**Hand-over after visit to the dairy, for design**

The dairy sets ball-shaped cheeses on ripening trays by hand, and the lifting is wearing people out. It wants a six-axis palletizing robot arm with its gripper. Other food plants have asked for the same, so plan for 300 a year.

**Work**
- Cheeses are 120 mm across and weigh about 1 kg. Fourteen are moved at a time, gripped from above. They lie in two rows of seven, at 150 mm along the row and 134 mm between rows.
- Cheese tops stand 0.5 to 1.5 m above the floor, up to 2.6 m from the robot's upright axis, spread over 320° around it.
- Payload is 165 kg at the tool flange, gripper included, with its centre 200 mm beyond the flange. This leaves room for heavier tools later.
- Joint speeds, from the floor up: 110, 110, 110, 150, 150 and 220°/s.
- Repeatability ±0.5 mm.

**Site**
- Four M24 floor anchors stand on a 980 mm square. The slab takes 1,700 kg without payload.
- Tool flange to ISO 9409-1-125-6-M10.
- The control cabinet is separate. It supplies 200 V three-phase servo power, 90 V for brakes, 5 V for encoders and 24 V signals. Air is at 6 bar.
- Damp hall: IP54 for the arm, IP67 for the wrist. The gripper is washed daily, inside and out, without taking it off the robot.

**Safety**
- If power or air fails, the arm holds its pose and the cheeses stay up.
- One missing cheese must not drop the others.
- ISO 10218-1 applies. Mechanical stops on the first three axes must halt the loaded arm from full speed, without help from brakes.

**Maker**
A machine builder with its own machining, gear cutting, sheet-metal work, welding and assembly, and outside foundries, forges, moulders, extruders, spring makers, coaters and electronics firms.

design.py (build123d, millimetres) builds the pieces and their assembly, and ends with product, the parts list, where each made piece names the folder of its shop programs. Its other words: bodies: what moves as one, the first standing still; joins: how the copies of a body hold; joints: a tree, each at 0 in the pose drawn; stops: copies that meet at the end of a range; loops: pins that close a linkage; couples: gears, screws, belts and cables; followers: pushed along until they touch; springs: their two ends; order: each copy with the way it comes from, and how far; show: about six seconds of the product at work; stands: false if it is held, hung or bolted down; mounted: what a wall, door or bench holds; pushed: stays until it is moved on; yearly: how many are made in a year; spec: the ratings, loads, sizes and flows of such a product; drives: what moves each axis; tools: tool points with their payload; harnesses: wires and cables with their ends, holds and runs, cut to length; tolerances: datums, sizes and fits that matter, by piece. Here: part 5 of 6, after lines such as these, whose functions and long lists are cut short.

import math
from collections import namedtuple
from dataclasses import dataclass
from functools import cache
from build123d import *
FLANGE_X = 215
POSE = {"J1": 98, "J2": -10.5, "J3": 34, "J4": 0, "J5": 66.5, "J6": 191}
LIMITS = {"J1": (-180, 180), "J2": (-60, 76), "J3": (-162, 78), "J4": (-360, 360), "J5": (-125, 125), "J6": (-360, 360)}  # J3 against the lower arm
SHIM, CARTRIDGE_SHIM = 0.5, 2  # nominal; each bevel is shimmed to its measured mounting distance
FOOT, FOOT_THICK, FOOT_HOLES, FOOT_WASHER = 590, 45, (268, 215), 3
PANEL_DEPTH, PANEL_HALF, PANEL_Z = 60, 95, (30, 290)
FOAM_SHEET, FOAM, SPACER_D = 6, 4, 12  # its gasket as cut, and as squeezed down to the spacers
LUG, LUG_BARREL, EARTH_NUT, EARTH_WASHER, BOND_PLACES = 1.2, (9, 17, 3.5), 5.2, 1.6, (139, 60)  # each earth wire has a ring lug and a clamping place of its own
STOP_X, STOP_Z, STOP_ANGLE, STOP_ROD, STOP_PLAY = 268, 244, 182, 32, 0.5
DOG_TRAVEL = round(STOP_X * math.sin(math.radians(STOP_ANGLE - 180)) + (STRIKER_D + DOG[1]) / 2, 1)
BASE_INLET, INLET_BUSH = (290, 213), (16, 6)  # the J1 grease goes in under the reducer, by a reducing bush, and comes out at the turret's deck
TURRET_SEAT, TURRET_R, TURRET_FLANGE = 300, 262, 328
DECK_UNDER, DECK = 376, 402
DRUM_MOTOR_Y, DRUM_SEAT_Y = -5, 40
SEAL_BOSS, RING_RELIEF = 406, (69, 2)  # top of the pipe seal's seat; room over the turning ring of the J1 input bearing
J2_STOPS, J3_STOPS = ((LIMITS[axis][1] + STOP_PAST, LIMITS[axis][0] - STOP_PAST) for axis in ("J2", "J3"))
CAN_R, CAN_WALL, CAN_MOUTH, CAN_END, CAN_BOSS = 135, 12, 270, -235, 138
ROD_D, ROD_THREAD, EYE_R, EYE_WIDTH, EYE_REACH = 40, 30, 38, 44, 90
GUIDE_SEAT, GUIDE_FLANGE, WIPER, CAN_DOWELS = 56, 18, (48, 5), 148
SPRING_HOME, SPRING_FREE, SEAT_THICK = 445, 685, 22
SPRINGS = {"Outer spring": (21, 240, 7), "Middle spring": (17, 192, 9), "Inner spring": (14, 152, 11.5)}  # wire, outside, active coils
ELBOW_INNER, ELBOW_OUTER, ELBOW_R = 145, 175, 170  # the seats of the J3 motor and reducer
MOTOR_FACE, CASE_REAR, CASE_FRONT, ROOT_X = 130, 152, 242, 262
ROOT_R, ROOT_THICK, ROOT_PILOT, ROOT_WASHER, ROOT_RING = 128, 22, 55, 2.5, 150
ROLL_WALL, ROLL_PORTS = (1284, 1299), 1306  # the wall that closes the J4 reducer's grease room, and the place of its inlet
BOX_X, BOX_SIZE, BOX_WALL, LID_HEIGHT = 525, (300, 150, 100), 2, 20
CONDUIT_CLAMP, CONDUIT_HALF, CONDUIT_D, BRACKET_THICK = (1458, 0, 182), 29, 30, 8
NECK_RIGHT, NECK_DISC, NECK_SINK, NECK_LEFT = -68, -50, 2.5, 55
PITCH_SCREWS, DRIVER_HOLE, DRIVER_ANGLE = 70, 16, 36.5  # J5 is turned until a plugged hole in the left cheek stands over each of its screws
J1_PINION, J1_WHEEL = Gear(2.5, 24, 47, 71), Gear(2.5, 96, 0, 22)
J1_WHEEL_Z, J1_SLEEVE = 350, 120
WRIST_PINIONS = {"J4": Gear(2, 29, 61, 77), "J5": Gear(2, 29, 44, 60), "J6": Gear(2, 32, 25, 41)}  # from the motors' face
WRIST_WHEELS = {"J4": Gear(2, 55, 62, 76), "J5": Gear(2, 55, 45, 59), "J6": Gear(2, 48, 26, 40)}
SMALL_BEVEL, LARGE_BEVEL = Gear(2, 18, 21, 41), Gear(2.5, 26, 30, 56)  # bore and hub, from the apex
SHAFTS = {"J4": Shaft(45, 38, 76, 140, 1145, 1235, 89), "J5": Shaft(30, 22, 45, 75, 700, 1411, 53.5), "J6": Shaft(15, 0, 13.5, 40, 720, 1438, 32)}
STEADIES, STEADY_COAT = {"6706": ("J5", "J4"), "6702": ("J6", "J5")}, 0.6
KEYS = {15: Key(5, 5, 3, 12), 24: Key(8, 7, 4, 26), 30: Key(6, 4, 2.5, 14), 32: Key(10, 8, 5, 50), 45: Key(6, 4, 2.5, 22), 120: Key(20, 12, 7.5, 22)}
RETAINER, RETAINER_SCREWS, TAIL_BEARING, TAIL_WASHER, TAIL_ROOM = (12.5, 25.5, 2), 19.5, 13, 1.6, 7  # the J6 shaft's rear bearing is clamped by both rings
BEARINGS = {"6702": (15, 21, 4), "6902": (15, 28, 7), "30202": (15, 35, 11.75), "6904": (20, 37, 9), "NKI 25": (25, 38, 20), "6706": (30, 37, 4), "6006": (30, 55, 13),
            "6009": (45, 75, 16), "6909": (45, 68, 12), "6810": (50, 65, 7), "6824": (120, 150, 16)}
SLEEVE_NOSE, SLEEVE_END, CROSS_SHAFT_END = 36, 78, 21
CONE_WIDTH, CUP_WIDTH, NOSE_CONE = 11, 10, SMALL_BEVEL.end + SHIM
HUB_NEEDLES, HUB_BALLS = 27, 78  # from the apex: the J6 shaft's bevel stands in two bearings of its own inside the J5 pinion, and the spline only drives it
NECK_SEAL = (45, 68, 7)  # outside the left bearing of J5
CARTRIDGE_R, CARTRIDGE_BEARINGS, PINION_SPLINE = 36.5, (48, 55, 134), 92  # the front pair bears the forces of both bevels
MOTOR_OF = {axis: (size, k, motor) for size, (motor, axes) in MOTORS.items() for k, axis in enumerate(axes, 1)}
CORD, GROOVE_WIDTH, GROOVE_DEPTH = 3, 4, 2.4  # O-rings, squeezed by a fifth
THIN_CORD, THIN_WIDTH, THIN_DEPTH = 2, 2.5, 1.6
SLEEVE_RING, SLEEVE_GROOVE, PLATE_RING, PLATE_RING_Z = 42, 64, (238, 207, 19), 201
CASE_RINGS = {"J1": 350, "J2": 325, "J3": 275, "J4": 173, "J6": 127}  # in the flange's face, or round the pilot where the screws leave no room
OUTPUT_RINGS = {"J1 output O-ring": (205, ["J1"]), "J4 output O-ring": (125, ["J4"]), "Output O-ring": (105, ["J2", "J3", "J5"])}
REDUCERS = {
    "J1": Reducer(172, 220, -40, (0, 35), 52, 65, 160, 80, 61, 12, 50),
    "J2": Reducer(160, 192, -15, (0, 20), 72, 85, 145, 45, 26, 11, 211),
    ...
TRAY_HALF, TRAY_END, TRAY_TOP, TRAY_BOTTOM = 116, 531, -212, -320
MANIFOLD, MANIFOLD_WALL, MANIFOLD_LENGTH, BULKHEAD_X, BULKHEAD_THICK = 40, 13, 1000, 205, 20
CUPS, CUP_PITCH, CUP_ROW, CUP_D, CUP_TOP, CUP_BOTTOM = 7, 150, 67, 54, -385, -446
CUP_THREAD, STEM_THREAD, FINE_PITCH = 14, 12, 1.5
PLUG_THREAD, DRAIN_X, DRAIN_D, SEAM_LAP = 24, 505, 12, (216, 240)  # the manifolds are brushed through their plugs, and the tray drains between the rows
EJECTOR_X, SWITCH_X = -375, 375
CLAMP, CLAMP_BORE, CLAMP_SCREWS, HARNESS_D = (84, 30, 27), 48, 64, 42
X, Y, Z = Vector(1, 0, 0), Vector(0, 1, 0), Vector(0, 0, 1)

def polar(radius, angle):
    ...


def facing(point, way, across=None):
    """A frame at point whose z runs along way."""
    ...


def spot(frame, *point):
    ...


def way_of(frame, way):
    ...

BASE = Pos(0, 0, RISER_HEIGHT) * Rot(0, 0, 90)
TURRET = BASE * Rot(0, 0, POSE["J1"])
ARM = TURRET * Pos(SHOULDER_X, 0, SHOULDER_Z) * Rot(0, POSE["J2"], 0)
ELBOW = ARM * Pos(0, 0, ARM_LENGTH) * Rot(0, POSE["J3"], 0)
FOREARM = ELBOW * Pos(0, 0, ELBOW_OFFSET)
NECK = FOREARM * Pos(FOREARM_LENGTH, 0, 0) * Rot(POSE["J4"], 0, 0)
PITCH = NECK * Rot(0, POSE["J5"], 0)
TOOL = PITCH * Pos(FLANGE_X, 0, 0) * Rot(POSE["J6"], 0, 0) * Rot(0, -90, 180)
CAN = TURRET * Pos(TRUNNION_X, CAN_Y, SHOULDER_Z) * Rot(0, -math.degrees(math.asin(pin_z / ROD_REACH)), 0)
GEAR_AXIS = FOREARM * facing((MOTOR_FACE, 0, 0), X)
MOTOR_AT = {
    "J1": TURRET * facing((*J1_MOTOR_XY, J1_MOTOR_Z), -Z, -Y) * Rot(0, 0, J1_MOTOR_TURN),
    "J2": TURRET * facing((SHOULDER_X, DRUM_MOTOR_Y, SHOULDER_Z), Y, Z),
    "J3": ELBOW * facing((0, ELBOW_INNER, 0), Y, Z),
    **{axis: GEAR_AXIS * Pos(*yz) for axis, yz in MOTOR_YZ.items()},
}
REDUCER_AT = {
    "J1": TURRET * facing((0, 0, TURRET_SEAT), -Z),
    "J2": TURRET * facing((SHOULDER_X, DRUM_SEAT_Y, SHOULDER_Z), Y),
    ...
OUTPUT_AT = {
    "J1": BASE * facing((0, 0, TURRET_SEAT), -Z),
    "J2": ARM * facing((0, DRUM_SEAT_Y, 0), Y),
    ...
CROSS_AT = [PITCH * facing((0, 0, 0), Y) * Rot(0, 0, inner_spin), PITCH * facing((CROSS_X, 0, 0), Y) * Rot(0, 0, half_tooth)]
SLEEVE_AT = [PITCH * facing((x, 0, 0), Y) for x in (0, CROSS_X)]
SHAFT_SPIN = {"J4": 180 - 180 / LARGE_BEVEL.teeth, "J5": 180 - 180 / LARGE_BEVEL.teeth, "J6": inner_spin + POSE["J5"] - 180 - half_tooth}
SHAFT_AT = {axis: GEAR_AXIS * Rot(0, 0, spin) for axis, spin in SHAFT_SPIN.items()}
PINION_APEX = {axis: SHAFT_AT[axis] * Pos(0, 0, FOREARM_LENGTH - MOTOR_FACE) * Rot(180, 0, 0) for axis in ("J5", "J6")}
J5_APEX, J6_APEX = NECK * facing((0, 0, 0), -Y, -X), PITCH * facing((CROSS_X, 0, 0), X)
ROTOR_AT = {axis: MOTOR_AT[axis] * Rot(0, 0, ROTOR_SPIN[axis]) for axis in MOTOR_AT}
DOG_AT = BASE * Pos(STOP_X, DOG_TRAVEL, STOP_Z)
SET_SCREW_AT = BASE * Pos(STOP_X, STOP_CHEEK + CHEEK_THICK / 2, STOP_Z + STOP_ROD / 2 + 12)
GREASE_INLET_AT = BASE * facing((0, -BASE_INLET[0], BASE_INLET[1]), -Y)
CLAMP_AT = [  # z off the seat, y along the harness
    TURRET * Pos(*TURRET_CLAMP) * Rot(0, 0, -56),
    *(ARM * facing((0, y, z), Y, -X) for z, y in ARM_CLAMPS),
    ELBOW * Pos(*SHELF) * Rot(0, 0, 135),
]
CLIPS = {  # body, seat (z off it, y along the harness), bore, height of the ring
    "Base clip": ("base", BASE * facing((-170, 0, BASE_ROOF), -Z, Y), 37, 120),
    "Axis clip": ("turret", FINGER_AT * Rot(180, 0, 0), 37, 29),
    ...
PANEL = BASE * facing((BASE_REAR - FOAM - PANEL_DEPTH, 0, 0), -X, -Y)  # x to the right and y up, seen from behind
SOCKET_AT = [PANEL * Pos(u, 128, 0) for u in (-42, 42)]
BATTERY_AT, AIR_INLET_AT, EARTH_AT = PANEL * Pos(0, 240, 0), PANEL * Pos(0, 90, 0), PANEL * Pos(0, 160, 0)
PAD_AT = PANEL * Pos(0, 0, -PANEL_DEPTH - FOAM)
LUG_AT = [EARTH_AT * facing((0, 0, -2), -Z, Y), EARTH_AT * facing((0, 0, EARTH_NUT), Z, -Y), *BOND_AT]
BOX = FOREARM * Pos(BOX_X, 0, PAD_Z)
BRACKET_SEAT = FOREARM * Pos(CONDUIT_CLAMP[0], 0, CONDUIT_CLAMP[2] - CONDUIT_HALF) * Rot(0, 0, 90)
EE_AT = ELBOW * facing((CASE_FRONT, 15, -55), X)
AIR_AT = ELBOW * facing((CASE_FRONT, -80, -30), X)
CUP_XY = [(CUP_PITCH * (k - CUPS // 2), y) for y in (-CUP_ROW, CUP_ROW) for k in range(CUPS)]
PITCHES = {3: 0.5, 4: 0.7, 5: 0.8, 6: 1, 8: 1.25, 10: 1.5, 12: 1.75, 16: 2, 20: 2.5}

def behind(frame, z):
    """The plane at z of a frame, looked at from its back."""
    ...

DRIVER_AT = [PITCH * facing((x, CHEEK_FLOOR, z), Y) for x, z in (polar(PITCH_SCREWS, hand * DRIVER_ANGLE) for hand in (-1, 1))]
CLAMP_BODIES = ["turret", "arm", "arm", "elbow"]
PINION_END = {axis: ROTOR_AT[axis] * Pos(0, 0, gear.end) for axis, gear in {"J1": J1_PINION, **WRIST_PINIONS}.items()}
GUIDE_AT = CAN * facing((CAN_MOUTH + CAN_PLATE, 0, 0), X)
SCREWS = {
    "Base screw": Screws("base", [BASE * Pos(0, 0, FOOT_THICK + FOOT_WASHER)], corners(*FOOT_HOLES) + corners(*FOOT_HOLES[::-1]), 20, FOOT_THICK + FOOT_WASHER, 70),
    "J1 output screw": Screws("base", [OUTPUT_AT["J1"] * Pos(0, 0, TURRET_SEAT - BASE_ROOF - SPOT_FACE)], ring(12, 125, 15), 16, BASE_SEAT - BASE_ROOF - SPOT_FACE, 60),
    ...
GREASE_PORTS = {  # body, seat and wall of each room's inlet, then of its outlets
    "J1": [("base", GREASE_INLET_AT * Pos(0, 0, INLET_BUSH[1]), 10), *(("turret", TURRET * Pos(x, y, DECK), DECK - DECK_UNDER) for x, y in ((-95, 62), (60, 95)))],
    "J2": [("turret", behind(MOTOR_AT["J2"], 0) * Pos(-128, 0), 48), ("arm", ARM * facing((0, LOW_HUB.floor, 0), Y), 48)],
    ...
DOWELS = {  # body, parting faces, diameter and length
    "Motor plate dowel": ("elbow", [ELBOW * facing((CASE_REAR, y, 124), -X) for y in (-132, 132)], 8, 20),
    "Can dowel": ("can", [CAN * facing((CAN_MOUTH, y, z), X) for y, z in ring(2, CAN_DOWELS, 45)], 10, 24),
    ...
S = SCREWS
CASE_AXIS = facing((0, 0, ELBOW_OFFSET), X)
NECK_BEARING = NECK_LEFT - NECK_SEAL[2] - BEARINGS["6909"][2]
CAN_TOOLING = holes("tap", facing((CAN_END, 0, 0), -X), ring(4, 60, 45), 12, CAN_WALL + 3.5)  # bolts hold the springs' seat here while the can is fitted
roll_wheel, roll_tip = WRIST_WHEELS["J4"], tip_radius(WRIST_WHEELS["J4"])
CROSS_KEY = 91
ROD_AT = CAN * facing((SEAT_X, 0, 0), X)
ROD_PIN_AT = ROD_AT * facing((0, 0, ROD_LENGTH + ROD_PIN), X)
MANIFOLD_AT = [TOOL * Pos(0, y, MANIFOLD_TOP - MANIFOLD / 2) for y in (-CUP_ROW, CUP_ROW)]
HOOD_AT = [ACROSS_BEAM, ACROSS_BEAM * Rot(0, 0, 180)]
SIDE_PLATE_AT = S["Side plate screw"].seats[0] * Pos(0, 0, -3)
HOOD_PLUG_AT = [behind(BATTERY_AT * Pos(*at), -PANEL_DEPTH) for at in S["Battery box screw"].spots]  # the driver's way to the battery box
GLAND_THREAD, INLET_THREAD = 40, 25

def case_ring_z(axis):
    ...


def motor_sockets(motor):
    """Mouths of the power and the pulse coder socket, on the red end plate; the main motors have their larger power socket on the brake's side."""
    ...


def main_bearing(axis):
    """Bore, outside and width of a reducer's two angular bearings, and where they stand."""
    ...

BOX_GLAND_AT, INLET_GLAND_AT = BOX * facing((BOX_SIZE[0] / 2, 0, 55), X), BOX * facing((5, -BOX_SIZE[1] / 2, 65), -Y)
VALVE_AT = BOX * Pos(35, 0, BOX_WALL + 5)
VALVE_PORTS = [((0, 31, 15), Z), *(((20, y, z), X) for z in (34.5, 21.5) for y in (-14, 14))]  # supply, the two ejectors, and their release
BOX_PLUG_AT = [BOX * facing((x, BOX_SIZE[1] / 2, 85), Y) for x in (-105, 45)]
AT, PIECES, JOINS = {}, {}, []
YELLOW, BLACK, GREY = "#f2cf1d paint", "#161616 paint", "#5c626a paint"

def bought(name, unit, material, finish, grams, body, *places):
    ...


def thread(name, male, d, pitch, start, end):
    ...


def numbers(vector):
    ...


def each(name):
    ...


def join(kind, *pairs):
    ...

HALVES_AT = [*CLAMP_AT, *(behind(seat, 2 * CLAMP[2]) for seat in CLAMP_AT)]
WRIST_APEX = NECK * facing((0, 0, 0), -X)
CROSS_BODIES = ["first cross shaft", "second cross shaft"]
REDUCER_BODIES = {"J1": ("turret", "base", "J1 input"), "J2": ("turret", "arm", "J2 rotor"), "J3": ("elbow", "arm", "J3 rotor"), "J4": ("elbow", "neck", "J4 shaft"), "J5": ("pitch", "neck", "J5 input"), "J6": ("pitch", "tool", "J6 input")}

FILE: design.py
INPUT_AT = {"J1": TURRET * Pos(0, 0, J1_WHEEL_Z), "J2": ROTOR_AT["J2"], "J3": ROTOR_AT["J3"], "J4": REDUCER_AT["J4"] * Rot(0, 0, SHAFT_SPIN["J4"]), "J5": J5_APEX, "J6": J6_APEX}
for axis, torque, grams in (("J1", 4900, 80000), ("J2", 6000, 62000), ("J3", 5000, 38000), ("J4", 1400, 14000), ("J5", 1200, 8500), ("J6", 600, 4200)):
    unit = f"{axis} cycloidal reducer {REDUCERS[axis].ratio}:1, {torque} N m, with angular contact main bearings"
    (case, carrier, driver), (_, stations) = REDUCER_BODIES[axis], main_bearing(axis)
    bought(f"{axis} case", unit, "steel", BLACK, round(0.29 * grams), case, REDUCER_AT[axis])
    bought(f"{axis} carrier", unit, "steel", BLACK, round(0.62 * grams), carrier, OUTPUT_AT[axis])
    bought(f"{axis} input gear", unit, "steel", "steel", None, driver, INPUT_AT[axis])
    bought(f"{axis} main bearing outer", unit, "steel", "steel", None, case, *(REDUCER_AT[axis] * Pos(0, 0, z) for z in stations))
    bought(f"{axis} main bearing inner", unit, "steel", "steel", None, carrier, *(OUTPUT_AT[axis] * Pos(0, 0, z) for z in stations))
    bought(f"{axis} lip seal", unit, "rubber NBR", "black rubber", None, case, REDUCER_AT[axis] * Pos(0, 0, REDUCERS[axis].front - 6))
for axis, bore_d in CASE_RINGS.items():
    bought(f"{axis} case O-ring", f"ORING {bore_d}x{CORD}", "rubber NBR", None, None, REDUCER_BODIES[axis][0], REDUCER_AT[axis] * Pos(0, 0, case_ring_z(axis)))
for name, (bore_d, axes) in OUTPUT_RINGS.items():
    bought(name, f"ORING {bore_d}x{CORD}", "rubber NBR", None, None, [REDUCER_BODIES[axis][1] for axis in axes], *(OUTPUT_AT[axis] * Pos(0, 0, REDUCERS[axis].face - GROOVE_DEPTH / 2) for axis in axes))
bought("Sleeve O-ring", f"ORING {SLEEVE_RING}x{THIN_CORD}", "rubber NBR", None, None, "pitch", *(seat * Pos(0, 0, SLEEVE_GROOVE + THIN_WIDTH / 2) for seat in SLEEVE_AT))
bought("Root O-ring", f"ORING {ROOT_RING}x{CORD}", "rubber NBR", None, None, "elbow", ELBOW * CASE_AXIS * Pos(0, 0, ROOT_X - GROOVE_DEPTH / 2))
bought("Plate O-ring", f"O-ring 268x{THIN_CORD}, laid in a square groove", "rubber NBR", "black rubber", None, "elbow", GEAR_AXIS * Pos(0, 0, CASE_REAR - MOTOR_FACE - THIN_DEPTH / 2))

# A gear maker cuts and laps the bevel pairs to these hubs
bought("Bevel pinion", "hardened mitre gear m2.5 z26, long hub", "steel", "steel", None, "J5 shaft", PINION_APEX["J5"])
bought("Bevel wheel", "hardened mitre gear m2.5 z26", "steel", "steel", None, "J5 input", J5_APEX)
bought("Small bevel", "hardened mitre gear m2 z18", "steel", "steel", None, [*CROSS_BODIES, "J6 input"], *CROSS_AT, J6_APEX)
bought("Long bevel", "hardened mitre gear m2 z18, long hub", "steel", "steel", None, "J6 shaft", PINION_APEX["J6"])
bought("Wheel shim", f"shim ring DIN 988 20x28x{SHIM}", "steel", "steel", None, "J5 input", J5_APEX * Pos(0, 0, LARGE_BEVEL.end))
bought("Small shim", f"shim ring DIN 988 15x21x{SHIM}", "steel", "steel", None, [*CROSS_BODIES, "J6 input"], *(apex * Pos(0, 0, SMALL_BEVEL.end) for apex in (*CROSS_AT, J6_APEX)))
FITTED = {  # place, then body and seat of the outer ring and of the inner one
    "6824": [(TURRET * Pos(0, 0, DECK_UNDER), "turret", None, "J1 input", "J1 input gear-1")],  # its outer ring stands still under the load, and slides into an H7 seat
    "6009": [(GEAR_AXIS * Pos(0, 0, 110), "elbow", "Elbow housing-1", "J4 shaft", "J4 shaft-1")],
    "6006": [(GEAR_AXIS * Pos(0, 0, roll_wheel.start), "J4 shaft", "J4 wheel-1", "J5 shaft", "J5 shaft-1")],
    "6902": [(GEAR_AXIS * Pos(0, 0, TAIL_BEARING), "elbow", "Motor plate-1", "J6 shaft", "J6 shaft-1")],
    "6810": [(WRIST_APEX * Pos(0, 0, z), "neck", "Pinion cartridge-1", "J5 shaft", "Bevel pinion-1") for z in CARTRIDGE_BEARINGS],
    "NKI 25": [(WRIST_APEX * Pos(0, 0, HUB_NEEDLES), "J5 shaft", "Bevel pinion-1", "J6 shaft", "Long bevel-1")],
    "6904": [(WRIST_APEX * Pos(0, 0, HUB_BALLS), "J5 shaft", "Bevel pinion-1", "J6 shaft", "Long bevel-1")],
    "6909": [(NECK * facing((0, NECK_BEARING, 0), Y), "neck", "Wrist neck-1", "pitch", "Cross sleeve-1")],
    "30202": [(seat, "pitch", f"Cross sleeve-{k + 1}", CROSS_BODIES[k], f"Cross shaft-{k + 1}") for k in (0, 1) for seat in (SLEEVE_AT[k] * Pos(0, 0, NOSE_CONE), behind(SLEEVE_AT[k], SLEEVE_END))],
}
SEALED = ("6006", "6810", "6904")  # they part the grease of gear case, J4 reducer and wrist
ROLLERS = {"30202": "taper roller bearing 30202", "NKI 25": "needle roller bearing NKI 25/20 C3"}
for size, fitted in FITTED.items():
    kind = ROLLERS.get(size, f"deep groove ball bearing {size}{'-2RS' * (size in SEALED)} C3")  # C3, as both rings are pressed, by a sleeve that bears on both
    for part, column in (("outer", 1), ("inner", 3)):
        bought(f"Bearing {size} {part}", "{} {}x{}x{}".format(kind, *BEARINGS[size]), "steel", "steel", None, [row[column] for row in fitted], *(row[0] for row in fitted))
        join("press", *((copy, row[column + 1]) for copy, row in zip(each(f"Bearing {size} {part}"), fitted) if row[column + 1]))
for size, (shaft, around) in STEADIES.items():  # greased for life; the inner ring is set with retaining compound, and the bearing goes in and comes out with its shaft
    for part, axis, material, finish in (("outer", around, "steel", "steel"), ("coat", around, "rubber NBR", "black rubber"), ("inner", shaft, "steel", "steel")):
        bought(f"Bearing {size} {part}", "rubber-coated deep groove ball bearing {}-2RS {}x{}x{}".format(size, *BEARINGS[size]), material, finish, None, f"{axis} shaft", GEAR_AXIS * Pos(0, 0, SHAFTS[shaft].front_seat))
    join("glue", (f"Bearing {size} inner-1", f"{shaft} shaft-1"))
    join("press", (f"Bearing {size} coat-1", f"{around} shaft-1"))
KEYED = {size.d: [(f"{axis} shaft", f"{axis} shaft-1", SHAFT_AT[axis] * Pos(0, 0, size.key))] for axis, size in SHAFTS.items()}
KEYED[15] += [(CROSS_BODIES[k], f"Cross shaft-{k + 1}", CROSS_AT[k] * Pos(0, 0, CROSS_KEY)) for k in (0, 1)]
KEY_NAMES = {45: "Large key", 30: "Middle key", 15: "Small key"}
for d, keyed in KEYED.items():
    bought(KEY_NAMES[d], f"parallel key DIN 6885 {KEYS[d].width}x{KEYS[d].height}x{KEYS[d].length}", "steel", "steel", None, [row[0] for row in keyed], *(row[2] for row in keyed))
    join("press", *zip(each(KEY_NAMES[d]), (row[1] for row in keyed)))  # P9 seats, drawn at the key's width

bought("Pipe seal", "radial lip seal 100x125x10", "rubber NBR", "black rubber", None, "turret", TURRET * Pos(0, 0, SEAL_BOSS - 10))
bought("Shaft seal", "radial lip seal 45x75x8", "rubber NBR", "black rubber", None, "elbow", GEAR_AXIS * Pos(0, 0, 129), FOREARM * facing((ROLL_WALL[1], 0, 0), -X))
bought("Neck seal", "radial lip seal {}x{}x{}".format(*NECK_SEAL), "rubber NBR", "black rubber", None, "neck", NECK * facing((0, NECK_LEFT - NECK_SEAL[2], 0), Y))
bought("Cheek plug", f"screw plug DIN 908 M{DRIVER_HOLE}x{FINE_PITCH}", "steel", "zinc steel", None, "pitch", *DRIVER_AT)
bought("Rod wiper", f"rod wiper {ROD_D}x{WIPER[0]}x{WIPER[1]}", "rubber NBR", "black rubber", None, "can", behind(GUIDE_AT, GUIDE_FLANGE))
bought("Rod pin", "ISO2338 8x40", None, None, None, "rod", ROD_PIN_AT * Pos(0, 0, -20))
bought("Can end screw", "ISO4026 M12x12", None, "blackened steel", None, "can", *(CAN * facing(hole.at, -hole.way) for hole in CAN_TOOLING))
bought("Stop set screw", "ISO4026 M8x12", None, "blackened steel", None, "base", SET_SCREW_AT)
bought("Tail washer", "large washer ISO 7093 M6", "steel", "steel", None, "J6 shaft", behind(SHAFT_AT["J6"], TAIL_BEARING))
bought("Forearm washer", "ISO7089 M12", None, "blackened steel", None, "elbow", *(place * Pos(0, 0, -ROOT_WASHER) for place in S["Forearm screw"].places()))  # 300 HV: 210 MPa on the casting at 65 kN
bought("Clamp liner", f"elastomer insert half {CLAMP_BORE}/{HARNESS_D} for cable clamps", "rubber NBR", "black rubber", None, CLAMP_BODIES * 2, *HALVES_AT)
bought("Rod nut", "lock nut M30x2 class 10", "steel", "blackened steel", None, "rod", behind(ROD_AT, -SEAT_THICK))
bought("Can plug", "sealing plug 60", "rubber NBR", YELLOW, None, "can", CAN * facing((CAN_END, 0, 0), -X))
for name, unit, length, which in (("Grease nipple", "grease nipple DIN 71412 M10x1", 5.5, slice(1)), ("Grease plug", "screw plug DIN 908 M10x1", 6, slice(1, None))):
    rows = [port for room in GREASE_PORTS.values() for port in room[which]]
    bought(name, unit, "steel", "zinc steel", None, [body for body, _, _ in rows], *(seat for _, seat, _ in rows))
    thread(name, True, 10, 1, (0, 0, 0), (0, 0, -length))
bought("Reducing bush", f"reducing bush M{INLET_BUSH[0]}x{FINE_PITCH} to M10x1", "steel", "zinc steel", None, "base", GREASE_INLET_AT)
thread("Reducing bush", True, INLET_BUSH[0], FINE_PITCH, (0, 0, 0), (0, 0, -10))
thread("Reducing bush", False, 10, 1, (0, 0, INLET_BUSH[1]), (0, 0, -3))
bought("Base washer", "ISO7089 M20", None, "blackened steel", None, "base", *(place * Pos(0, 0, -FOOT_WASHER) for place in S["Base screw"].places()))
bought("Base socket", "heavy-duty modular panel socket, size 24B, with its flange gasket, 40 A and 16 A modules and leading earth contacts", "aluminium", "#8b8f94 paint", 450, "base", *SOCKET_AT)
bought("Battery box", "gasketed encoder battery box with four D cells, 6 V, and a 0.5 A fuse", "ABS", "black plastic", 750, "base", BATTERY_AT)
bought("Air inlet", "bulkhead push-in fitting 8 mm", "brass", "brass", None, "base", AIR_INLET_AT)
bought("Inlet nut", "lock nut M16x1.5", "brass", "brass", None, "base", behind(AIR_INLET_AT, -2))
bought("Panel spacer", f"spacer ring 6.4x{SPACER_D}x{FOAM}", "steel", "zinc steel", None, "base", *(PAD_AT * Pos(*at) for at in S["Panel screw"].spots))
bought("Earth lug", "ring lug DIN 46234 6-10", "copper", "tin", None, "base", *LUG_AT)
bought("Earth washer", "ISO7089 M6", None, "zinc steel", None, "base", LUG_AT[1] * Pos(0, 0, LUG))
bought("Earth nut", "toothed lock nut M6", "steel", "zinc steel", None, "base", EARTH_AT, LUG_AT[1] * Pos(0, 0, LUG + EARTH_WASHER))  # one fixes the stud, the other clamps the bond's lug
bought("EE socket", "end effector feed-through socket M12, 8 poles", "aluminium", "#9a9ea3 paint", 260, "elbow", EE_AT)
bought("Air outlet", "bulkhead push-in fitting 8 mm, M16x1.5", "brass", "nickel", None, "elbow", AIR_AT)
bought("Valve box", "terminal box 300x150x120, IP66", "aluminium", "#b9bcb8 paint", 1300, "elbow", BOX)
bought("Valve box lid", "lid of the terminal box 300x150", "aluminium", "#b9bcb8 paint", 450, "elbow", BOX)
bought("Valve block", "two 5/2 solenoid valves 24 V 2 W on a manifold, feeding the ejectors at rest", "aluminium", "aluminium", 320, "elbow", VALVE_AT)
bought("Box plug", "snap-in blanking plug 16", "PA6", "#6b6f6c plastic", None, ["elbow"] * 2 + ["base"] * 2, *BOX_PLUG_AT, *HOOD_PLUG_AT)
BEAM_GLAND_AT = SIDE_PLATE_AT * Pos(0, 0, 3)
bought("Conduit gland", "conduit fitting NW23, M40x1.5", "PA6", "black plastic", None, ["elbow", "tool"], BOX_GLAND_AT, BEAM_GLAND_AT)
bought("Large gland nut", "lock nut M40x1.5", "PA6", "black plastic", None, ["elbow", "tool"], behind(BOX_GLAND_AT, -BOX_WALL), behind(BEAM_GLAND_AT, -3))
bought("Inlet gland", "cable gland M25x1.5", "PA6", "black plastic", None, "elbow", INLET_GLAND_AT)
bought("Small gland nut", "lock nut M25x1.5", "PA6", "black plastic", None, "elbow", behind(INLET_GLAND_AT, -BOX_WALL))
for male, female, d, length, high in (("Air inlet", "Inlet nut", 16, 12, 5), ("Conduit gland", "Large gland nut", GLAND_THREAD, 10, 5), ("Inlet gland", "Small gland nut", INLET_THREAD, 10, 4)):
    thread(male, True, d, 1.5, (0, 0, 0), (0, 0, -length))
    thread(female, False, d, 1.5, (0, 0, 0), (0, 0, high))
bought("Conduit clamp", "pipe clamp half DIN 3015-1 group 5, 30 mm", "PP", "#3f7fd0 plastic", None, "elbow", BRACKET_SEAT, behind(BRACKET_SEAT, 2 * CONDUIT_HALF))
for name, (body, seat, d, _) in CLIPS.items():
    bought(name, f"hinged, rubber-lined pipe clip {d} mm on an M8 stud", "steel", "zinc steel", None, body, seat)
    thread(name, True, 8, PITCHES[8], (0, 0, 0), (0, 0, -12))
bought("Ejector", "vacuum ejector, nozzle 2 mm, with non-return valve, air-piloted release and silencer", "aluminium", "black plastic", 110, "tool", *(frame * Pos(EJECTOR_X, 0, MANIFOLD / 2) for frame in MANIFOLD_AT))
bought("Vacuum switch", "vacuum switch 24 V PNP, M8 plug", "stainless steel", "stainless steel", 70, "tool", *(frame * Pos(SWITCH_X, 0, MANIFOLD / 2) for frame in MANIFOLD_AT))
bought("Suction lip", "deep suction cup 55 mm with a dished support pad, food grade", "silicone", "white plastic", None, "tool", *(TOOL * Pos(*xy, CUP_BOTTOM) for xy in CUP_XY))
bought("Flow valve", "vacuum flow valve M10x1 with filter screen, which shuts while its cup is open", "stainless steel", "stainless steel", None, "tool", *(TOOL * facing((*xy, CUP_BOTTOM + 1), -Z) for xy in CUP_XY))
bought("Stem seal", "bonded sealing washer M12", "stainless steel", "black rubber", None, "tool", *(TOOL * facing((*xy, TRAY_BOTTOM), -Z) for xy in CUP_XY))
bought("Manifold plug", f"screw plug DIN 908 M{PLUG_THREAD}x{FINE_PITCH}", "aluminium", "aluminium", None, "tool", *(frame * facing(way * MANIFOLD_LENGTH / 2, way) for frame in MANIFOLD_AT for way in (X, -X)))
thread("Flow valve", True, 10, 1, (0, 0, 0), (0, 0, -10))
thread("Manifold plug", True, PLUG_THREAD, FINE_PITCH, (0, 0, 0), (0, 0, -14))
thread("Cheek plug", True, DRIVER_HOLE, FINE_PITCH, (0, 0, 0), (0, 0, -12))
thread("Earth nut", False, 6, PITCHES[6], (0, 0, 0), (0, 0, EARTH_NUT))
thread("Rod nut", False, ROD_THREAD, 2, (0, 0, 0), (0, 0, 24))
thread("Air outlet", True, 16, 1.5, (0, 0, 0), (0, 0, -16))
for name in ("Ejector", "Vacuum switch"):
    thread(name, True, 12, FINE_PITCH, (0, 0, 0), (0, 0, -8))
for name, kind in SCREWS.items():
    unit = f"{kind.standard} {'' if kind.standard == 'TAPPING' else 'M'}{kind.d}x{kind.length}"
    finish = "stainless steel" if kind.body == "tool" and name != "J6 output screw" else "blackened steel"
    bought(name, unit, None, finish, None, kind.body if isinstance(kind.body, str) else [body for body in kind.body for _ in kind.spots], *kind.places())
for name, (body, seats, d, length) in DOWELS.items():
    bought(name, f"ISO2338 {d}x{length}", None, None, None, body, *seats)

join("weld", *((name, plate) for name in each("Riser side") for plate in ("Floor plate-1", "Riser top-1")), *((f"Riser side-{k + 1}", f"Riser side-{(k + 1) % 4 + 1}") for k in range(4)))  # MAG fillets
join("weld", ("Panel hood-1", "Connector panel-1"), ("Panel floor-1", "Connector panel-1"))  # tight all round, and dressed flush under the gasket
join("weld", ("Shoulder face-1", "Shoulder cover-1"), ("Shoulder bevel-1", "Shoulder cover-1"), ("Shoulder skirt-1", "Shoulder face-1"),
     ("Elbow lap plate-1", "Elbow left side-1"), ("Elbow right side-1", "Elbow cover-1"), ("Elbow left side-1", "Elbow cover-1"),  # TIG corner seams
     *zip(each("Hood gable"), each("End hood")),
     *((plate, pipe) for plate in each("Bulkhead") for pipe in each("Manifold")), *((lap, "Middle hood-1") for lap in each("Seam lap")), *((spout, "Beam tray-1") for spout in each("Drain spout")))  # the laps are spot-welded
join("press", ("Cable pipe-1", "Base-1"), ("Pipe seal-1", "Turret-1"), ("Shaft seal-1", "Elbow housing-1"), ("Shaft seal-2", "Forearm-1"), ("Neck seal-1", "Wrist neck-1"), ("J1 wheel-1", "J1 input gear-1"), ("Pinion cartridge-1", "Wrist neck-1"),
     ("Trunnion bush-1", "Balancer can-1"), ("Trunnion bush-2", "Balancer can-1"), ("Eye bush-1", "Rod eye-1"), ("Can plug-1", "Balancer can-1"),
     ("Pipe liner-1", "Cable pipe-1"), ("Rod wiper-1", "Guide bush-1"), ("Rod pin-1", "Rod eye-1"),
     ("Bevel wheel-1", "J5 input gear-1"), *zip(each("Small bevel"), each("Cross shaft")), *zip(each("Cross gear"), each("Cross shaft")),
     *((pin, piece) for name, piece in zip(DOWELS, ("Elbow housing-1", "Balancer can-1", "Tool flange-1", "J6 carrier-1", "Riser top-1", "J4 carrier-1")) for pin in each(name)))
join("snap", *zip(each("Suction lip"), each("Cup holder")), *zip(each("Box plug"), ["Valve box-1"] * 2 + ["Panel hood-1"] * 2))
join("glue", *((sleeve, "Stop rod-1") for sleeve in each("Crush sleeve")), ("Small bevel-3", "J6 input gear-1"))


# ================================================================ order of assembly
def place_of(copy):
    name, number = copy.rsplit("-", 1)
    return AT[name][int(number) - 1][1]


def put(names, frame=None, way=Z, travel=40):
    """These copies come from that way of the frame: their own, if none is given."""
    names = [names] if isinstance(names, str) else names
    return {"put": names, "from": numbers(way_of(frame or place_of(names[0]), way)), "travel": travel}


def one_by_one(name, way=Z, travel=40):
    return [put(copy, None, way, travel) for copy in each(name)]


def fasten(name, *seats):
    kind, count = SCREWS[name], len(SCREWS[name].spots)
    return [put(each(name)[k * count:(k + 1) * count], travel=kind.length + 2) for k in seats or range(len(kind.seats))]


def fasten_singly(name):
    return one_by_one(name, travel=SCREWS[name].length + 2)


def group(name, steps, frame, way, travel):
    return [{"group": name, "steps": [{"put": steps[0]}, *steps[1:]]}, put("@" + name, frame, way, travel)]


def bearing(size, k=1):
    return [f"Bearing {size} outer-{k}", f"Bearing {size} inner-{k}"]


def reducer(axis, with_input=True):
    return [copy for part in ("case", "carrier", "main bearing outer", "main bearing inner", "lip seal", *(["input gear"] * with_input)) for copy in each(f"{axis} {part}")]


def sealed(axis, with_input=True):
    """A reducer, and its O-rings."""
    rings = [put(f"{name}-{axes.index(axis) + 1}", travel=10) for name, (_, axes) in OUTPUT_RINGS.items() if axis in axes]
    return [reducer(axis, with_input), *rings, *([put(f"{axis} case O-ring-1", way=-Z, travel=50)] if axis in CASE_RINGS else [])]


END_SCREWS = {"J1": ("Short pinion screw", 0), "J4": ("J4 pinion screw",), "J5": ("J5 pinion screw",), "J6": ("Short pinion screw", 1)}


def drive(axis, pinion):
    size, k, _ = MOTOR_OF[axis]
    steps = [[f"{size} {part}-{k}" for part in ("motor", "rotor", "brake", "encoder")], put("Small motor O-ring-1" if size == "Small" else f"Motor O-ring-{axis[1]}", travel=80), put(pinion, travel=70),
             *([put(f"Pinion washer-{list(PINION_END).index(axis) + 1}", travel=10), *fasten(*END_SCREWS[axis])] if axis in PINION_END else fasten("Input screw", k - 2))]
    return group(f"{axis} drive", steps, MOTOR_AT[axis], -Z, 110) + (fasten(f"{axis} motor screw") if size == "Main" else fasten(f"{size} motor screw", k - 1))


def rear_key(name, axis):
    return {"put": [f"{name}-1"], "path": [numbers(way_of(SHAFT_AT[axis], X * 8)), numbers(way_of(SHAFT_AT[axis], Z * -90))]}


def clamp_half(k):
    """A half of a harness clamp, with its liner."""
    way = 1 if k <= len(CLAMP_AT) else -1
    return [put(f"{name}-{k}", way=Z * way, travel=30) for name in ("Clamp half", "Clamp liner")[::way]]


def between_cheeks(copy, place):
    u, v = place if place[1] < 50 else polar(PITCH_SCREWS, 150)
    return {"put": [copy], "path": [numbers(way_of(NECK, Y * 32)), numbers(way_of(NECK, Vector(u, 0, -v) * 2))]}


def cross_shaft(k):
    """Built on the bench: the gear and the bevel are each pressed on while the shaft's other end stands on the anvil."""
    steps = [[f"Cross shaft-{k}"], put(bearing("30202", 2 * k - 1), way=-Z), put(f"Cross sleeve-{k}", travel=70), put(bearing("30202", 2 * k), way=-Z), put(f"Sleeve O-ring-{k}", way=-Z, travel=50),
             put(f"Small key-{k + 1}", way=X, travel=10), put(f"Cross gear-{k}"), put(f"Small shim-{k}", way=-Z), put(f"Small bevel-{k}", way=-Z)]
    return group(f"cross shaft {k}", steps, PITCH, Y, 110) + [put(each("Sleeve screw")[4 * k - 4:4 * k])]


ORDER = [
    {"put": ["Floor plate-1"]}, *one_by_one("Riser side"), put("Riser top-1"), put(each("Base dowel")),
    *group("pedestal", [
        ["Turret-1"], put("Pipe seal-1"), put("Switch tab-1", way=-Z), *fasten("Tab screw"), put("Stop striker-1"),
        *group("J1 reducer", [*sealed("J1"), put("J1 wheel-1", travel=50), put(bearing("6824"), travel=30)], TURRET, -Z, 110), *fasten("J1 case screw"),
        *group("base", [["Base-1"], put("Cable pipe-1"), put("Base clip-1", travel=15), put("Stop dog-1", travel=70),
                        put(each("Crush sleeve"), BASE, Z, 70), put("Stop rod-1", travel=380), put("Stop set screw-1", travel=16)], BASE, -Z, 200), *fasten("J1 output screw"),
        {"put": ["Pipe liner-1"], "path": [numbers(way_of(TURRET, leg)) for leg in (Z * 200, Y * 150, Z * 520)]}], BASE, Z, 60),
    *one_by_one("Base washer"), *fasten_singly("Base screw"), put("Reducing bush-1", travel=12), put("Grease nipple-1", travel=12), put(each("Grease plug")[:2], travel=12), *drive("J1", "J1 pinion-1"), *one_by_one("Buffer"), *fasten("Buffer screw"),
    put("Turret clip-1", travel=15), *group("harness finger", [["Harness finger-1"], put("Axis clip-1", travel=15)], TURRET, Y, 60), *fasten("Finger screw"),
    *group("J2 reducer", sealed("J2", False), TURRET, Y, 60), put(each("J2 case screw"), travel=230), put("Lower arm-1", way=Y, travel=150), *fasten("J2 output screw"), *drive("J2", "J2 input gear-1"),
    *group("balancer", [
        ["Balancer can-1"], *one_by_one("Trunnion bush"), put("Can plug-1"), put(each("Can end screw"), travel=14), put(each("Can dowel")),
        *group("spring pack", [["Can plate-1"], put("Guide bush-1", travel=90), *fasten("Guide screw"), put("Rod wiper-1", way=-Z), put("Balancer rod-1", travel=560), put("Rod eye-1", way=X, travel=50), put("Rod pin-1", travel=50), put("Eye bush-1", travel=50),
                               *(put(f"{name}-1", way=-Z, travel=520) for name in reversed(SPRINGS)), put("Spring seat-1", way=-Z, travel=70), put("Rod nut-1")], CAN, X, 520),
        *fasten("Can screw")], TURRET, Vector(-0.4, 0, 1).normalized(), 240),
    *one_by_one("Trunnion pin", travel=50), *fasten("Trunnion screw"), put("Eye pin-1", travel=95), *fasten("Eye pin screw"), *one_by_one("Crush block"), *fasten("Crush block screw"),
    *group("elbow", [
        ["Elbow housing-1"], put(each("Motor plate dowel")), put(bearing("6009")), put("Shaft seal-1"), put("J4 shaft-1", travel=80), rear_key("Large key", "J4"),
        *group("J4 wheel", [["J4 wheel-1"], put(bearing("6006"), way=-Z)], FOREARM, -X, 100),
        *group("middle shaft", [["J5 shaft-1"], put([*bearing("6706"), "Bearing 6706 coat-1"], travel=720)], FOREARM, X, 1220), rear_key("Middle key", "J5"), put("J5 wheel-1", way=-Z, travel=60),
        *group("inner shaft", [["J6 shaft-1"], put([*bearing("6702"), "Bearing 6702 coat-1"], travel=730), put("Small key-1", way=X, travel=10), put("J6 wheel-1", way=-Z), put("Bearing retainer-1", way=-Z), put(bearing("6902"), way=-Z), put("Tail washer-1"), *fasten("Tail screw"),
                               *group("motor plate", [["Motor plate-1"], put("Plate O-ring-1")], FOREARM, -X, 30), put(each("Retainer screw"), travel=40)], FOREARM, -X, 1480), *fasten("Motor plate screw"),
        put("Elbow clip-1", travel=15), put("Motor clip-1", travel=15), *drive("J6", "J6 pinion-1"), *drive("J5", "J5 pinion-1"), *drive("J4", "J4 pinion-1"),
        *group("J3 reducer", sealed("J3", False), ELBOW, Y, 40), *fasten("J3 case screw"), put("Harness shelf-1", way=X), *fasten("Shelf screw")], ELBOW, -Y, 80),
    *fasten("J3 output screw"), *drive("J3", "J3 input gear-1"),
    put("Root O-ring-1", travel=1380), put("Forearm-1", way=X, travel=1380), *one_by_one("Forearm washer", travel=10), *fasten_singly("Forearm screw"), put("Shaft seal-2", way=-Z, travel=330),
    *group("J4 reducer", [*sealed("J4"), put(each("Neck dowel"))], FOREARM, X, 320), *fasten("J4 case screw"),
    *group("neck", [
        ["Wrist neck-1"], put(bearing("6909")), put("Neck seal-1"), put("Cartridge shim-1"), put("Neck plate-1"), *fasten("Neck plate screw"),
        *group("pinion cartridge", [["Bevel pinion-1"], put(bearing("6810", 1), travel=100), put(bearing("6810", 2), travel=100), put("Bearing spacer-1", travel=90), put(bearing("6810", 3)),
                                    put(bearing("6904"), way=-Z, travel=80), put(bearing("NKI 25"), way=-Z), put("Long bevel-1", way=-Z, travel=80), put("Pinion cartridge-1", travel=110)], NECK, -X, 230)], FOREARM, X, 230),
    *fasten("J4 output screw"), put("Pitch housing-1", way=X, travel=220),
    *group("J5 reducer", [*sealed("J5"), put("Wheel shim-1", way=-Z), put("Bevel wheel-1", way=-Z)], PITCH, -Y, 100), *fasten("J5 case screw"), *map(between_cheeks, each("J5 output screw"), S["J5 output screw"].spots),
    put(each("Cheek plug"), travel=50), put("Cap gasket-1"), put("Wrist cap-1"), *fasten("Wrist cap screw"),
    *group("J6 reducer", [*sealed("J6"), put("Small shim-3", way=-Z), put("Small bevel-3", way=-Z)], PITCH, X, 70), *fasten("J6 case screw"),
    *cross_shaft(1), *cross_shaft(2), put("Wrist gasket-1"), put("Wrist cover-1"), *fasten("Side cover screw"),
    put(each("Carrier dowel")), put("Tool flange-1", way=-Z), *fasten("J6 output screw"), put(each("Flange dowel")),
    *one_by_one("Grease nipple", travel=12)[1:], *one_by_one("Grease plug", travel=12)[2:],
    put("EE socket-1"), *fasten("EE socket screw"), put("Air outlet-1"),
    *(step for k in range(1, 9) for step in clamp_half(k)), *fasten("Clamp screw"), *fasten("Shelf clamp screw"), put("Channel cover-1"), *fasten("Channel cover screw"),
    put("Panel gasket-1"), put(each("Panel spacer"), travel=10),
    *group("connector panel", [["Connector panel-1"], put("Panel hood-1", PANEL, -Z, 70), put("Panel floor-1", PANEL, -Z, 70), put(each("Base socket"), way=-Z), *fasten("Socket screw"), put("Air inlet-1"), put("Inlet nut-1", travel=24),
                               put("Earth lug-1"), *fasten("Earth screw"), put("Earth nut-1", travel=22), put("Battery box-1"), put(each("Battery box screw"), travel=PANEL_DEPTH + 10), put(each("Box plug")[2:], travel=10)], PANEL, Z, 40),
    *fasten("Panel screw"), *one_by_one("Earth lug", travel=15)[1:], put("Earth washer-1", travel=15), put("Earth nut-2", travel=15), *fasten("Bond screw"),
    *group("shoulder cover", [["Shoulder cover-1"], put("Shoulder face-1"), put("Shoulder bevel-1"), put("Shoulder skirt-1")], TURRET, -Y, 260), *fasten("Shoulder cover screw"), *fasten("Skirt screw"), *fasten("Shoulder cover rear screw"),
    *group("elbow cover", [["Elbow cover-1"], put("Elbow right side-1"), put("Elbow left side-1", way=-Z), put("Elbow lap plate-1", way=-Z)], ELBOW, -X, 340), *fasten("Elbow cover screw"), *fasten("Elbow side screw"),
    put("Valve box-1"), *fasten("Box screw"), put(each("Box plug")[:2], travel=10), put("Conduit gland-1"), put("Large gland nut-1", travel=12), put("Inlet gland-1"), put("Small gland nut-1", travel=12), put("Valve block-1", travel=100), *fasten("Valve screw"), put("Valve board-1", travel=100), *fasten("Board screw"),
    put("Conduit bracket-1"), *fasten("Bracket screw"), put("Adapter plate-1", way=-Z), *fasten("Adapter screw"),
    *group("beam", [
        ["Manifold-1"], put("Bulkhead-1", TOOL), put("Bulkhead-2", TOOL), put("Manifold-2", way=-Z), *one_by_one("Manifold plug"), put(each("Ejector")), put(each("Vacuum switch")),
        *group("tray", [["Beam tray-1"], put(each("Drain spout"))], TOOL, -Z, 120), put(each("Stem seal")), put(each("Cup stem"), way=-Z), put(each("Cup holder"), way=-Z),
        put(each("Flow valve")), put(each("Suction lip"), way=-Z), *group("middle hood", [["Middle hood-1"], *one_by_one("Seam lap", -Z)], TOOL, Z, 100),
        *group("posts", [["Beam plate-1"], put("Post-1"), put("Post-2", way=-Z), *fasten("Post foot screw")], TOOL, Z, 40), *fasten("Beam screw")], TOOL, -Z, 40),
    *fasten("Post screw"), *group("gland plate", [["Gland side plate-1"], put("Conduit gland-2"), put("Large gland nut-2", travel=12)], TOOL, Y, 40), *fasten("Side plate screw"),
    *one_by_one("Conduit clamp", Z)[:1], put("Conduit clamp-2", way=-Z), *fasten("Conduit clamp screw"),
    put("Valve box lid-1"), *fasten("Lid screw"),
    put(each("Tray end"), TOOL, Z, 115), *(step for k in (1, 2) for step in group(f"end hood {k}", [[f"End hood-{k}"], put(f"Hood gable-{k}", HOOD_AT[k - 1], Y)], HOOD_AT[k - 1], Y, 330)), *fasten("Hood screw"), *fasten("Tray end screw"),
]


# ================================================================ motion
def hinge(name, on, moves, frame, way=Z, **more):
    return {"name": name, "type": "hinge", "on": on, "moves": moves, "at": numbers(frame.position), "axis": numbers(way_of(frame, way)), **more}


def couple(follows, driver, ratio, follower_copy, driver_copy, **more):
    return {"follows": follows, "drive": driver, "ratio": ratio, "between": [follower_copy, driver_copy], **more}


def point(frame, *xyz):
    return numbers(spot(frame, *xyz))


AXES = {"J1": ("base", "turret", TURRET * Pos(0, 0, TURRET_SEAT), Z), "J2": ("turret", "arm", ARM * Pos(0, DRUM_SEAT_Y, 0), Y), "J3": ("arm", "elbow", ELBOW * Pos(0, ELBOW_OUTER, 0), Y),
        "J4": ("elbow", "neck", NECK, X), "J5": ("neck", "pitch", PITCH, Y), "J6": ("pitch", "tool", PITCH * Pos(FLANGE_X, 0, 0), X)}
STAGES = {"J1": J1_WHEEL.teeth / J1_PINION.teeth, "J2": 1, "J3": 1, **{axis: WRIST_WHEELS[axis].teeth / WRIST_PINIONS[axis].teeth for axis in SHAFTS}}
# The ranges are the bare robot's. J5 folds this gripper right back only once J4 has rolled it off the conduit clamp and J6 has set the beam across the forearm; the controller interlocks them
FOLDED_ROLL = round(7 * 360 / LARGE_BEVEL.teeth, 1)  # about a quarter turn, in whole teeth of the J5 bevel
FIRST = {"J5": {"after": {"J4": FOLDED_ROLL - POSE["J4"], "J6": 90 - POSE["J6"]}}}
JOINTS = [
    *(hinge(axis, *AXES[axis], range=[limit - POSE[axis] for limit in LIMITS[axis]], **FIRST.get(axis, {})) for axis in AXES),
    *(hinge(f"{axis} rotor", "turret" if axis < "J3" else "elbow", f"{axis} rotor", MOTOR_AT[axis]) for axis in AXES),
    hinge("J1 input", "turret", "J1 input", INPUT_AT["J1"], -Z), *(hinge(f"{axis} shaft", "elbow", f"{axis} shaft", GEAR_AXIS) for axis in SHAFTS),
    hinge("J5 input", "neck", "J5 input", J5_APEX), hinge("J6 input", "pitch", "J6 input", J6_APEX), *(hinge(body, "pitch", body, frame) for body, frame in zip(CROSS_BODIES, CROSS_AT)),
    {"name": "dog", "type": "slide", "on": "base", "moves": "dog", "at": point(DOG_AT, 0, 0, 0), "axis": numbers(way_of(BASE, -Y)), "range": [0, 2 * DOG_TRAVEL]},
    hinge("trunnion", "turret", "can", CAN, Y), {"name": "rod", "type": "slide", "on": "can", "moves": "rod", "at": point(CAN, CAN_MOUTH, 0, 0), "axis": numbers(way_of(CAN, X))},  # the arm's pin sets their travel
]
COUPLES = [
    *(couple(REDUCER_BODIES[axis][2], axis, -REDUCERS[axis].ratio, f"{axis} input gear-1", f"{axis} {'case' if axis == 'J5' else 'carrier'}-1", unit=True) for axis in AXES),
    couple("J1 rotor", "J1 input", -STAGES["J1"], "J1 pinion-1", "J1 wheel-1"),
    couple("J5 shaft", "J5 input", 1, "Bevel pinion-1", "Bevel wheel-1"),
    couple(CROSS_BODIES[1], "J6 input", -1, "Small bevel-2", "Small bevel-3"), couple(CROSS_BODIES[0], CROSS_BODIES[1], -1, "Cross gear-1", "Cross gear-2"), couple("J6 shaft", CROSS_BODIES[0], 1, "Long bevel-1", "Small bevel-1"),
    *(couple(f"{axis} rotor", f"{axis} shaft", -STAGES[axis], f"{axis} pinion-1", f"{axis} wheel-1") for axis in SHAFTS),
]
STOPS = [
    *({"joint": "dog", "at": travel, "between": ["Stop dog-1", f"Crush sleeve-{k}"]} for k, travel in ((2, 0), (1, 2 * DOG_TRAVEL))),
    {"joint": "J1", "at": STOP_ANGLE - POSE["J1"], "between": ["Stop striker-1", "Stop dog-1"]},  # and as far the other way, once the striker has pushed the dog over
    *({"joint": "J2", "at": angle - POSE["J2"], "between": ["Lower arm-1", f"Buffer-{k}"]} for k, angle in enumerate(J2_STOPS, 1)),
    *({"joint": "J3", "at": angle - POSE["J3"], "between": ["Elbow housing-1", f"Crush block-{k}"]} for k, angle in enumerate(J3_STOPS, 1)),
]
EFFICIENCY = 0.85
SPEEDS = {"J1": 110, "J2": 110, "J3": 110, "J4": 150, "J5": 150, "J6": 220}
DRIVES, AMPS = [], {}
TORQUE_AN_AMP = 0.86  # N m; the most that reaches 3870 rpm on 200 V
for axis in AXES:
    size, k, _ = MOTOR_OF[axis]
    stall, limit = {"Main": (30, 2.2), "Wrist": (12, 2), "Small": (7, 2)}[size]
    rated = min(stall * STAGES[axis] * REDUCERS[axis].ratio * EFFICIENCY, {"J1": 4900, "J3": 5000, "J4": 1400, "J5": 1200, "J6": 600}.get(axis, 6000))
    AMPS[axis] = round(rated / (STAGES[axis] * REDUCERS[axis].ratio * EFFICIENCY * TORQUE_AN_AMP), 1)
    DRIVES.append({"joint": axis, "by": [f"{size} motor-{k}", f"{size} rotor-{k}"], "rated": round(rated, -1), "peak": round(limit * rated, -1), "speed": SPEEDS[axis], "brake": True,
                   **({"with": {"J5": "J4", "J6": "J5"}[axis]} if axis > "J4" else {})})  # the J6 motor turns with J4 too


def stance(turn_by, lean, bend, beam):
    return {"J1": turn_by, "J2": lean, "J3": bend, "J5": -lean - bend, "J6": beam}


SHOW = [{"move": stance(0, 6, 9, 0), "seconds": 0.8}, {"move": stance(0, 0, -8, 0), "seconds": 0.6},
        {"move": {**stance(-95, -8, -12, -70), "J4": 18}, "seconds": 1.4}, {"move": {**stance(-190, 38, -26, -90), "J4": 0}, "seconds": 1.6},
        {"move": stance(-120, 0, -10, -60), "seconds": 1}, {"move": stance(0, 0, 0, 0), "seconds": 1.4}]


# ================================================================ wiring
# The controller stands in a cabinet of its own, with the breaker and each rail's fuse; its two-channel stop circuit cuts the amplifiers' supply and lets the brakes fall.
# 200 V three-phase from the six-axis amplifier, by Base socket-1: J1 to J3 up to 35 A on 40 A contacts and 6 mm2, J4 to J6 up to 13 A on 2.5 mm2; one core to a contact.
# Power and brake cores lie loose, to bear the twist of J1; each motor's six end in one glue-lined shrink tail, which its plug's gland seals and grips. All signals are screened.
# Each motor's earth has a long, leading contact of its own; the PE contact goes to the panel's stud, which is bonded to the base and the riser. The harness is clamped with J1 at 0.
# 90 V brake outputs of the amplifier, 0.5 A each, on a pair of their own.
# 5 V, 0.3 A and a serial pair for each pulse coder, by Base socket-2; 6 V from the battery box keeps their counts, from coder to coder.
# 24 V, 0.5 A, two outputs and two inputs of the controller, by Base socket-2 and the EE socket to the valve board,
# which switches both valves (85 mA each) and feeds both vacuum switches. Air at 6 bar goes the same way to the valves, and on to the ejectors.
# A valve lets go only while it is switched: without 24 V the ejectors draw on, and without air their non-return valves keep the vacuum.
def socket_end(on, by, frame, at, out, exit=None, **more):
    return {"on": on, "by": by, "at": point(frame, *at), "out": numbers(way_of(frame, out)), **({"exit": numbers(way_of(frame, exit))} if exit else {}), **more}


def hold(by, frame, at, along, **more):
    return {**({"by": by} if by else {}), "at": point(frame, *at), "along": numbers(way_of(frame, along)), **more}


def led(frame, *points):
    """Where the fitter leads a run."""
    return [[round(v, 1) for v in spot(frame, *at)] for at in points]


def lug_end(on, k):
    return socket_end(on, "ring M6", LUG_AT[k], (LUG_BARREL[1], 0, LUG_BARREL[2]), X, drawn=f"Earth lug-{k + 1}", fitted_in_place=True)


def tied(*via): return {"via": list(via), "cover": "ties"}
def sleeved(*via): return {"via": list(via), "cover": "grey sleeve"}
def tail(*via): return {"via": list(via), "cover": "shrink"}
def shrouded(*via): return {"via": list(via), "cover": "grey sleeve 42"}  # the thick grey jacket, where the cores run outside the castings
def in_conduit(*via): return {"via": list(via), "cover": "conduit 23"}


def cable(kind, d, start, stop, cores):
    return {"kind": kind, "d": d, "from": start, "to": stop, "cores": [[net, str(a), str(b), colour, amps] for net, a, b, colour, amps in cores]}


def hose(start, stop, d=8):
    return {"kind": f"PU hose {d}x{d - 2}", "d": d, "from": start, "to": stop}


TOOL_NETS = [("VIN", "brown", 0.5), ("GND", "blue", 0.5), ("RO2", "white", 0.01), ("RI2", "green", 0.01), ("RO1", "yellow", 0.01), ("RI1", "grey", 0.01)]
MOTOR_ENDS, MOTOR_WIRES, CODER_CABLES = {}, [], []

for k, axis in enumerate(AXES):
    size, number, motor = MOTOR_OF[axis]
    holder, plug, mm2 = ("brake", "M40 6", 6) if size == "Main" else ("encoder", "M17 6", 2.5)
    exits = {"J1": (Z, -Y), "J2": (-X, -Y), "J3": (X, -Y), "J6": (None, None)}.get(axis, (-Y, -Y))
    for name, part, by, mouth, way in zip((f"m{k + 1}", f"e{k + 1}"), (holder, "encoder"), (plug, "M12 8"), motor_sockets(motor), exits):
        MOTOR_ENDS[name] = socket_end(f"{size} {part}-{number}", by, MOTOR_AT[axis], mouth.position, way_of(mouth, Z), way, keyed=f"sleeve marked {axis}")
    cores = [*((f"{axis} {phase}", 5 * k + n + 1, mm2, colour, AMPS[axis]) for n, (phase, colour) in enumerate((("U", "brown"), ("V", "black"), ("W", "grey")))), ("PE", 31 + k, mm2, "green-yellow", 0),
             *((f"{axis} {net}", 5 * k + n + 4, 0.5, colour, 0.5) for n, (net, colour) in enumerate((("BK+", "red"), ("BK-", "white"))))]
    MOTOR_WIRES += [[net, f"rm.{pin}", f"m{k + 1}.{n + 1}", f"{area} mm2 silicone {colour}", load] for n, (net, pin, area, colour, load) in enumerate(cores)]
    coder = [("+5V", "red", 0.3), ("0V", "black", 0.3), ("SD", "green", 0.02), ("*SD", "yellow", 0.02)]
    CODER_CABLES += [cable("4x0.25 screened twisted pair torsion robot cable", 5.3, "rp", f"e{k + 1}", [(f"{axis} {net}", 4 * k + n + 1, n + 1, colour, load) for n, (net, colour, load) in enumerate(coder)])]
BATTERY_LINKS = [("bat", "e1"), ("e1", "e2"), ("bat", "e3"), ("e3", "e6"), ("e6", "e5"), ("e5", "e4")]
HARNESSES = [
    {"name": "Arm", "after": "Clamp liner-4",
     "ends": {**{name: socket_end("Connector panel-1", "heavy-duty 46", seat, (0, 0, -22), -Z, drawn=copy, amps=40, mm2=10, fitted_in_place=True, keyed="coding pins") for name, copy, seat in zip(("rm", "rp"), each("Base socket"), SOCKET_AT)},
              "bat": socket_end("Battery box-1", "lead", BATTERY_AT, (0, 0, 0), -Z, pitch=3), "pe": lug_end("Earth screw-1", 0),
              "air": socket_end("Air inlet-1", "fitting", AIR_INLET_AT, (0, 0, -22), -Z), **MOTOR_ENDS,
              "ee": socket_end("EE socket-1", "M12 8", EE_AT, (0, 0, -24), -Z), "out": socket_end("Air outlet-1", "fitting", AIR_AT, (0, 0, -30), -Z)},
     "holds": {**{name.split()[0].lower(): hold(f"{name}-1", seat, (0, 0, high), Y) for name, (_, seat, _, high) in CLIPS.items()},
               **{f"c{k + 1}": hold(f"Clamp liner-{k + 1}", seat, (0, 0, CLAMP[2]), Y) for k, seat in enumerate(CLAMP_AT)}},
     "runs": [tied("rm", 225, *led(BASE, (-262, 35, 100)), "base"), tied("rp", 225, *led(BASE, (-262, -35, 100)), "base"), ["air", 212, *led(BASE, (-250, -5, 72)), "base"],
              tied("bat", 300, *led(BASE, (-324, 0, 225), (-320, 0, 175), (-260, 0, 130)), "base"), ["rm", 150, *led(BASE, (-305, 30, 150), (-325, 15, 195)), "pe"],
              # One bundle of 36 rises free in the bore of 80. Its 0.49 m on the axis are twisted by 355 degrees a metre at most, where the coders' cables bear 378 and the cores 625
              sleeved("base", 740, *led(BASE, (-110, 0, 65), (-40, 0, 50), (10, 0, 90), (8, 0, 170), (0, 0, 300)), *led(TURRET, (0, -3, 450)), "axis"),
              tied("axis", 335, *led(TURRET, (25, -25, 650), (62, -45, 610), (70, -50, 520)), "turret"),
              tail("turret", 161, "m1"), tied("turret", 400, *led(TURRET, (55, -215, 500), (45, -245, 620), (45, -195, 685)), "e1"),
              tail("turret", 275, *led(TURRET, (115, -195, 490), (165, -197, 560)), "m2"), tied("turret", 365, *led(TURRET, (100, -215, 480), (140, -255, 570), (185, -265, 635)), "e2"),
              sleeved("axis", 490, *led(TURRET, (8, 35, 650), (15, 88, 600), (20, 100, 510), (30, 170, 455)), "c1"),
              shrouded("c1", 685, *led(TURRET, (170, 322, 448), (265, 335, 500), (305, 318, 620), (285, 285, 800)), "c2"),
              shrouded("c2", 618, *led(ARM, (0, 258, 400), (0, 262, 560), (0, 285, 700), (0, 335, 800)), "c3"),
              shrouded("c3", 735, *led(ARM, (-10, 365, 985), (-35, 440, 1045), (20, 505, 1080), (135, 455, 1105), (220, 335, 1120)), "c4"),
              sleeved("c4", 232, *led(ELBOW, (106, 181, 190), (70, 150, 176), (44, 118, 155)), "elbow"),
              ["c4", 434, *led(ELBOW, (108, 168, 180), (102, 130, 162), (106, 102, 118), (110, 90, 55), (120, 40, -30)), "ee"],
              ["c4", 508, *led(ELBOW, (112, 168, 190), (108, 122, 172), (110, 88, 125), (110, 70, 55), (125, -30, 0)), "out"],
              tied("elbow", 205, *led(ELBOW, (-70, 96, 140), (-122, 52, 122)), "motor"),
              tail("motor", 275, *led(ELBOW, (-160, 30, 40), (-190, -10, 70), (-160, -42, 100)), "m3"), tied("motor", 350, *led(ELBOW, (-135, 20, -10), (-170, -60, -45), (-140, -112, -35)), "e3"),
              tail("elbow", 160, *led(ELBOW, (-72, 104, 138)), "m4"), tied("elbow", 185, *led(ELBOW, (-60, 96, 136), (-94, 68, 146)), "e4"),
              tail("elbow", 305, *led(ELBOW, (-80, 92, 142), (-126, 40, 142), (-126, -15, 142)), "m5"), tied("elbow", 375, *led(ELBOW, (-90, 92, 148), (-138, 25, 150), (-124, -68, 142)), "e5"),
              tail("elbow", 280, *led(ELBOW, (-110, 108, 140), (-165, 75, 122), (-150, 30, 114)), "m6"), tied("elbow", 340, *led(ELBOW, (-120, 100, 150), (-175, 40, 135), (-150, -20, 115)), "e6")],
     "wires": [*MOTOR_WIRES, ["PE", "rm.PE", "pe.1", "10 mm2 green-yellow flex"],
               *([net, f"{a}.{pole if a == 'bat' else pole + 4}", f"{b}.{pole + 4}", f"AWG24 {colour} flex", 0.01] for a, b in BATTERY_LINKS for pole, net, colour in ((1, "+6V", "red"), (2, "BAT-", "black")))],
     "cables": [*CODER_CABLES, cable("6x0.14 screened torsion robot cable", 5, "rp", "ee", [(net, 25 + n, n + 1, colour, amps) for n, (net, colour, amps) in enumerate(TOOL_NETS)]), hose("air", "out")]},
    *({"name": name, "ends": {"from": lug_end(*start), "to": lug_end(*stop)}, "runs": [["from", *run, "to"]], "wires": [["PE", "from.1", "to.1", "10 mm2 green-yellow flex"]]} for name, start, stop, run in (
        ("Base bond", ("Earth screw-1", 1), ("Bond screw-1", 2), [280, *led(PANEL, (0, 100, 10), (15, 45, 8), (65, 16, -12), (120, 12, -48))]),
        ("Riser bond", ("Bond screw-2", 3), ("Bond screw-3", 4), [110]))),
    {"name": "Valve supply", "after": "Board screw-4",
     "ends": {"ee": socket_end("EE socket-1", "M12 8", EE_AT, (0, 0, 36), Z), "air": socket_end("Air outlet-1", "fitting", AIR_AT, (0, 0, 24), Z),
              "board": {"board": "Valve board-1", "ref": "J1", "fitted_in_place": True}, "valves": socket_end("Valve block-1", "fitting", VALVE_AT * facing(*VALVE_PORTS[0]), (0, 0, 12), Z)},
     "holds": {"y": hold(None, ELBOW, (415, -85, 60), Vector(0.45, -0.3, 0.85)), "gland": hold("Inlet gland-1", INLET_GLAND_AT, (0, 0, 6), Z)},
     "runs": [["ee", 200, *led(ELBOW, (365, -15, -30)), "y"], ["air", 190, *led(ELBOW, (340, -80, -20)), "y"],
              {"via": ["y", 410, *led(ELBOW, (480, -140, 210), (530, -160, 345)), "gland"], "cover": "sleeve"},
              ["gland", 215, *led(BOX, (-15, -20, 75), (-70, 0, 80), (-108, 0, 55)), "board"], ["gland", 160, *led(BOX, (15, -20, 80), (30, 20, 75)), "valves"]],
     "cables": [cable("6x0.25 screened robot cable", 6.8, "ee", "board", [(net, n + 1, n + 1, colour, amps) for n, (net, colour, amps) in enumerate(TOOL_NETS)]), hose("air", "valves")]},
    *({"name": f"Coil {k}", "after": "Board screw-4",
       "ends": {"coil": socket_end("Valve block-1", "lead", VALVE_AT, (-20, y, 33), -X, pitch=2.5), "board": {"board": "Valve board-1", "ref": f"J{2 * k}", "keyed": "numbered sleeve"}},
       "runs": [["coil", 70, "board"]], "wires": [["+24V", "coil.1", "board.1", "AWG24 red", 0.09], [f"COIL{k}", "coil.2", "board.2", "AWG24 black", 0.09]]} for k, y in ((1, -14), (2, 14))),
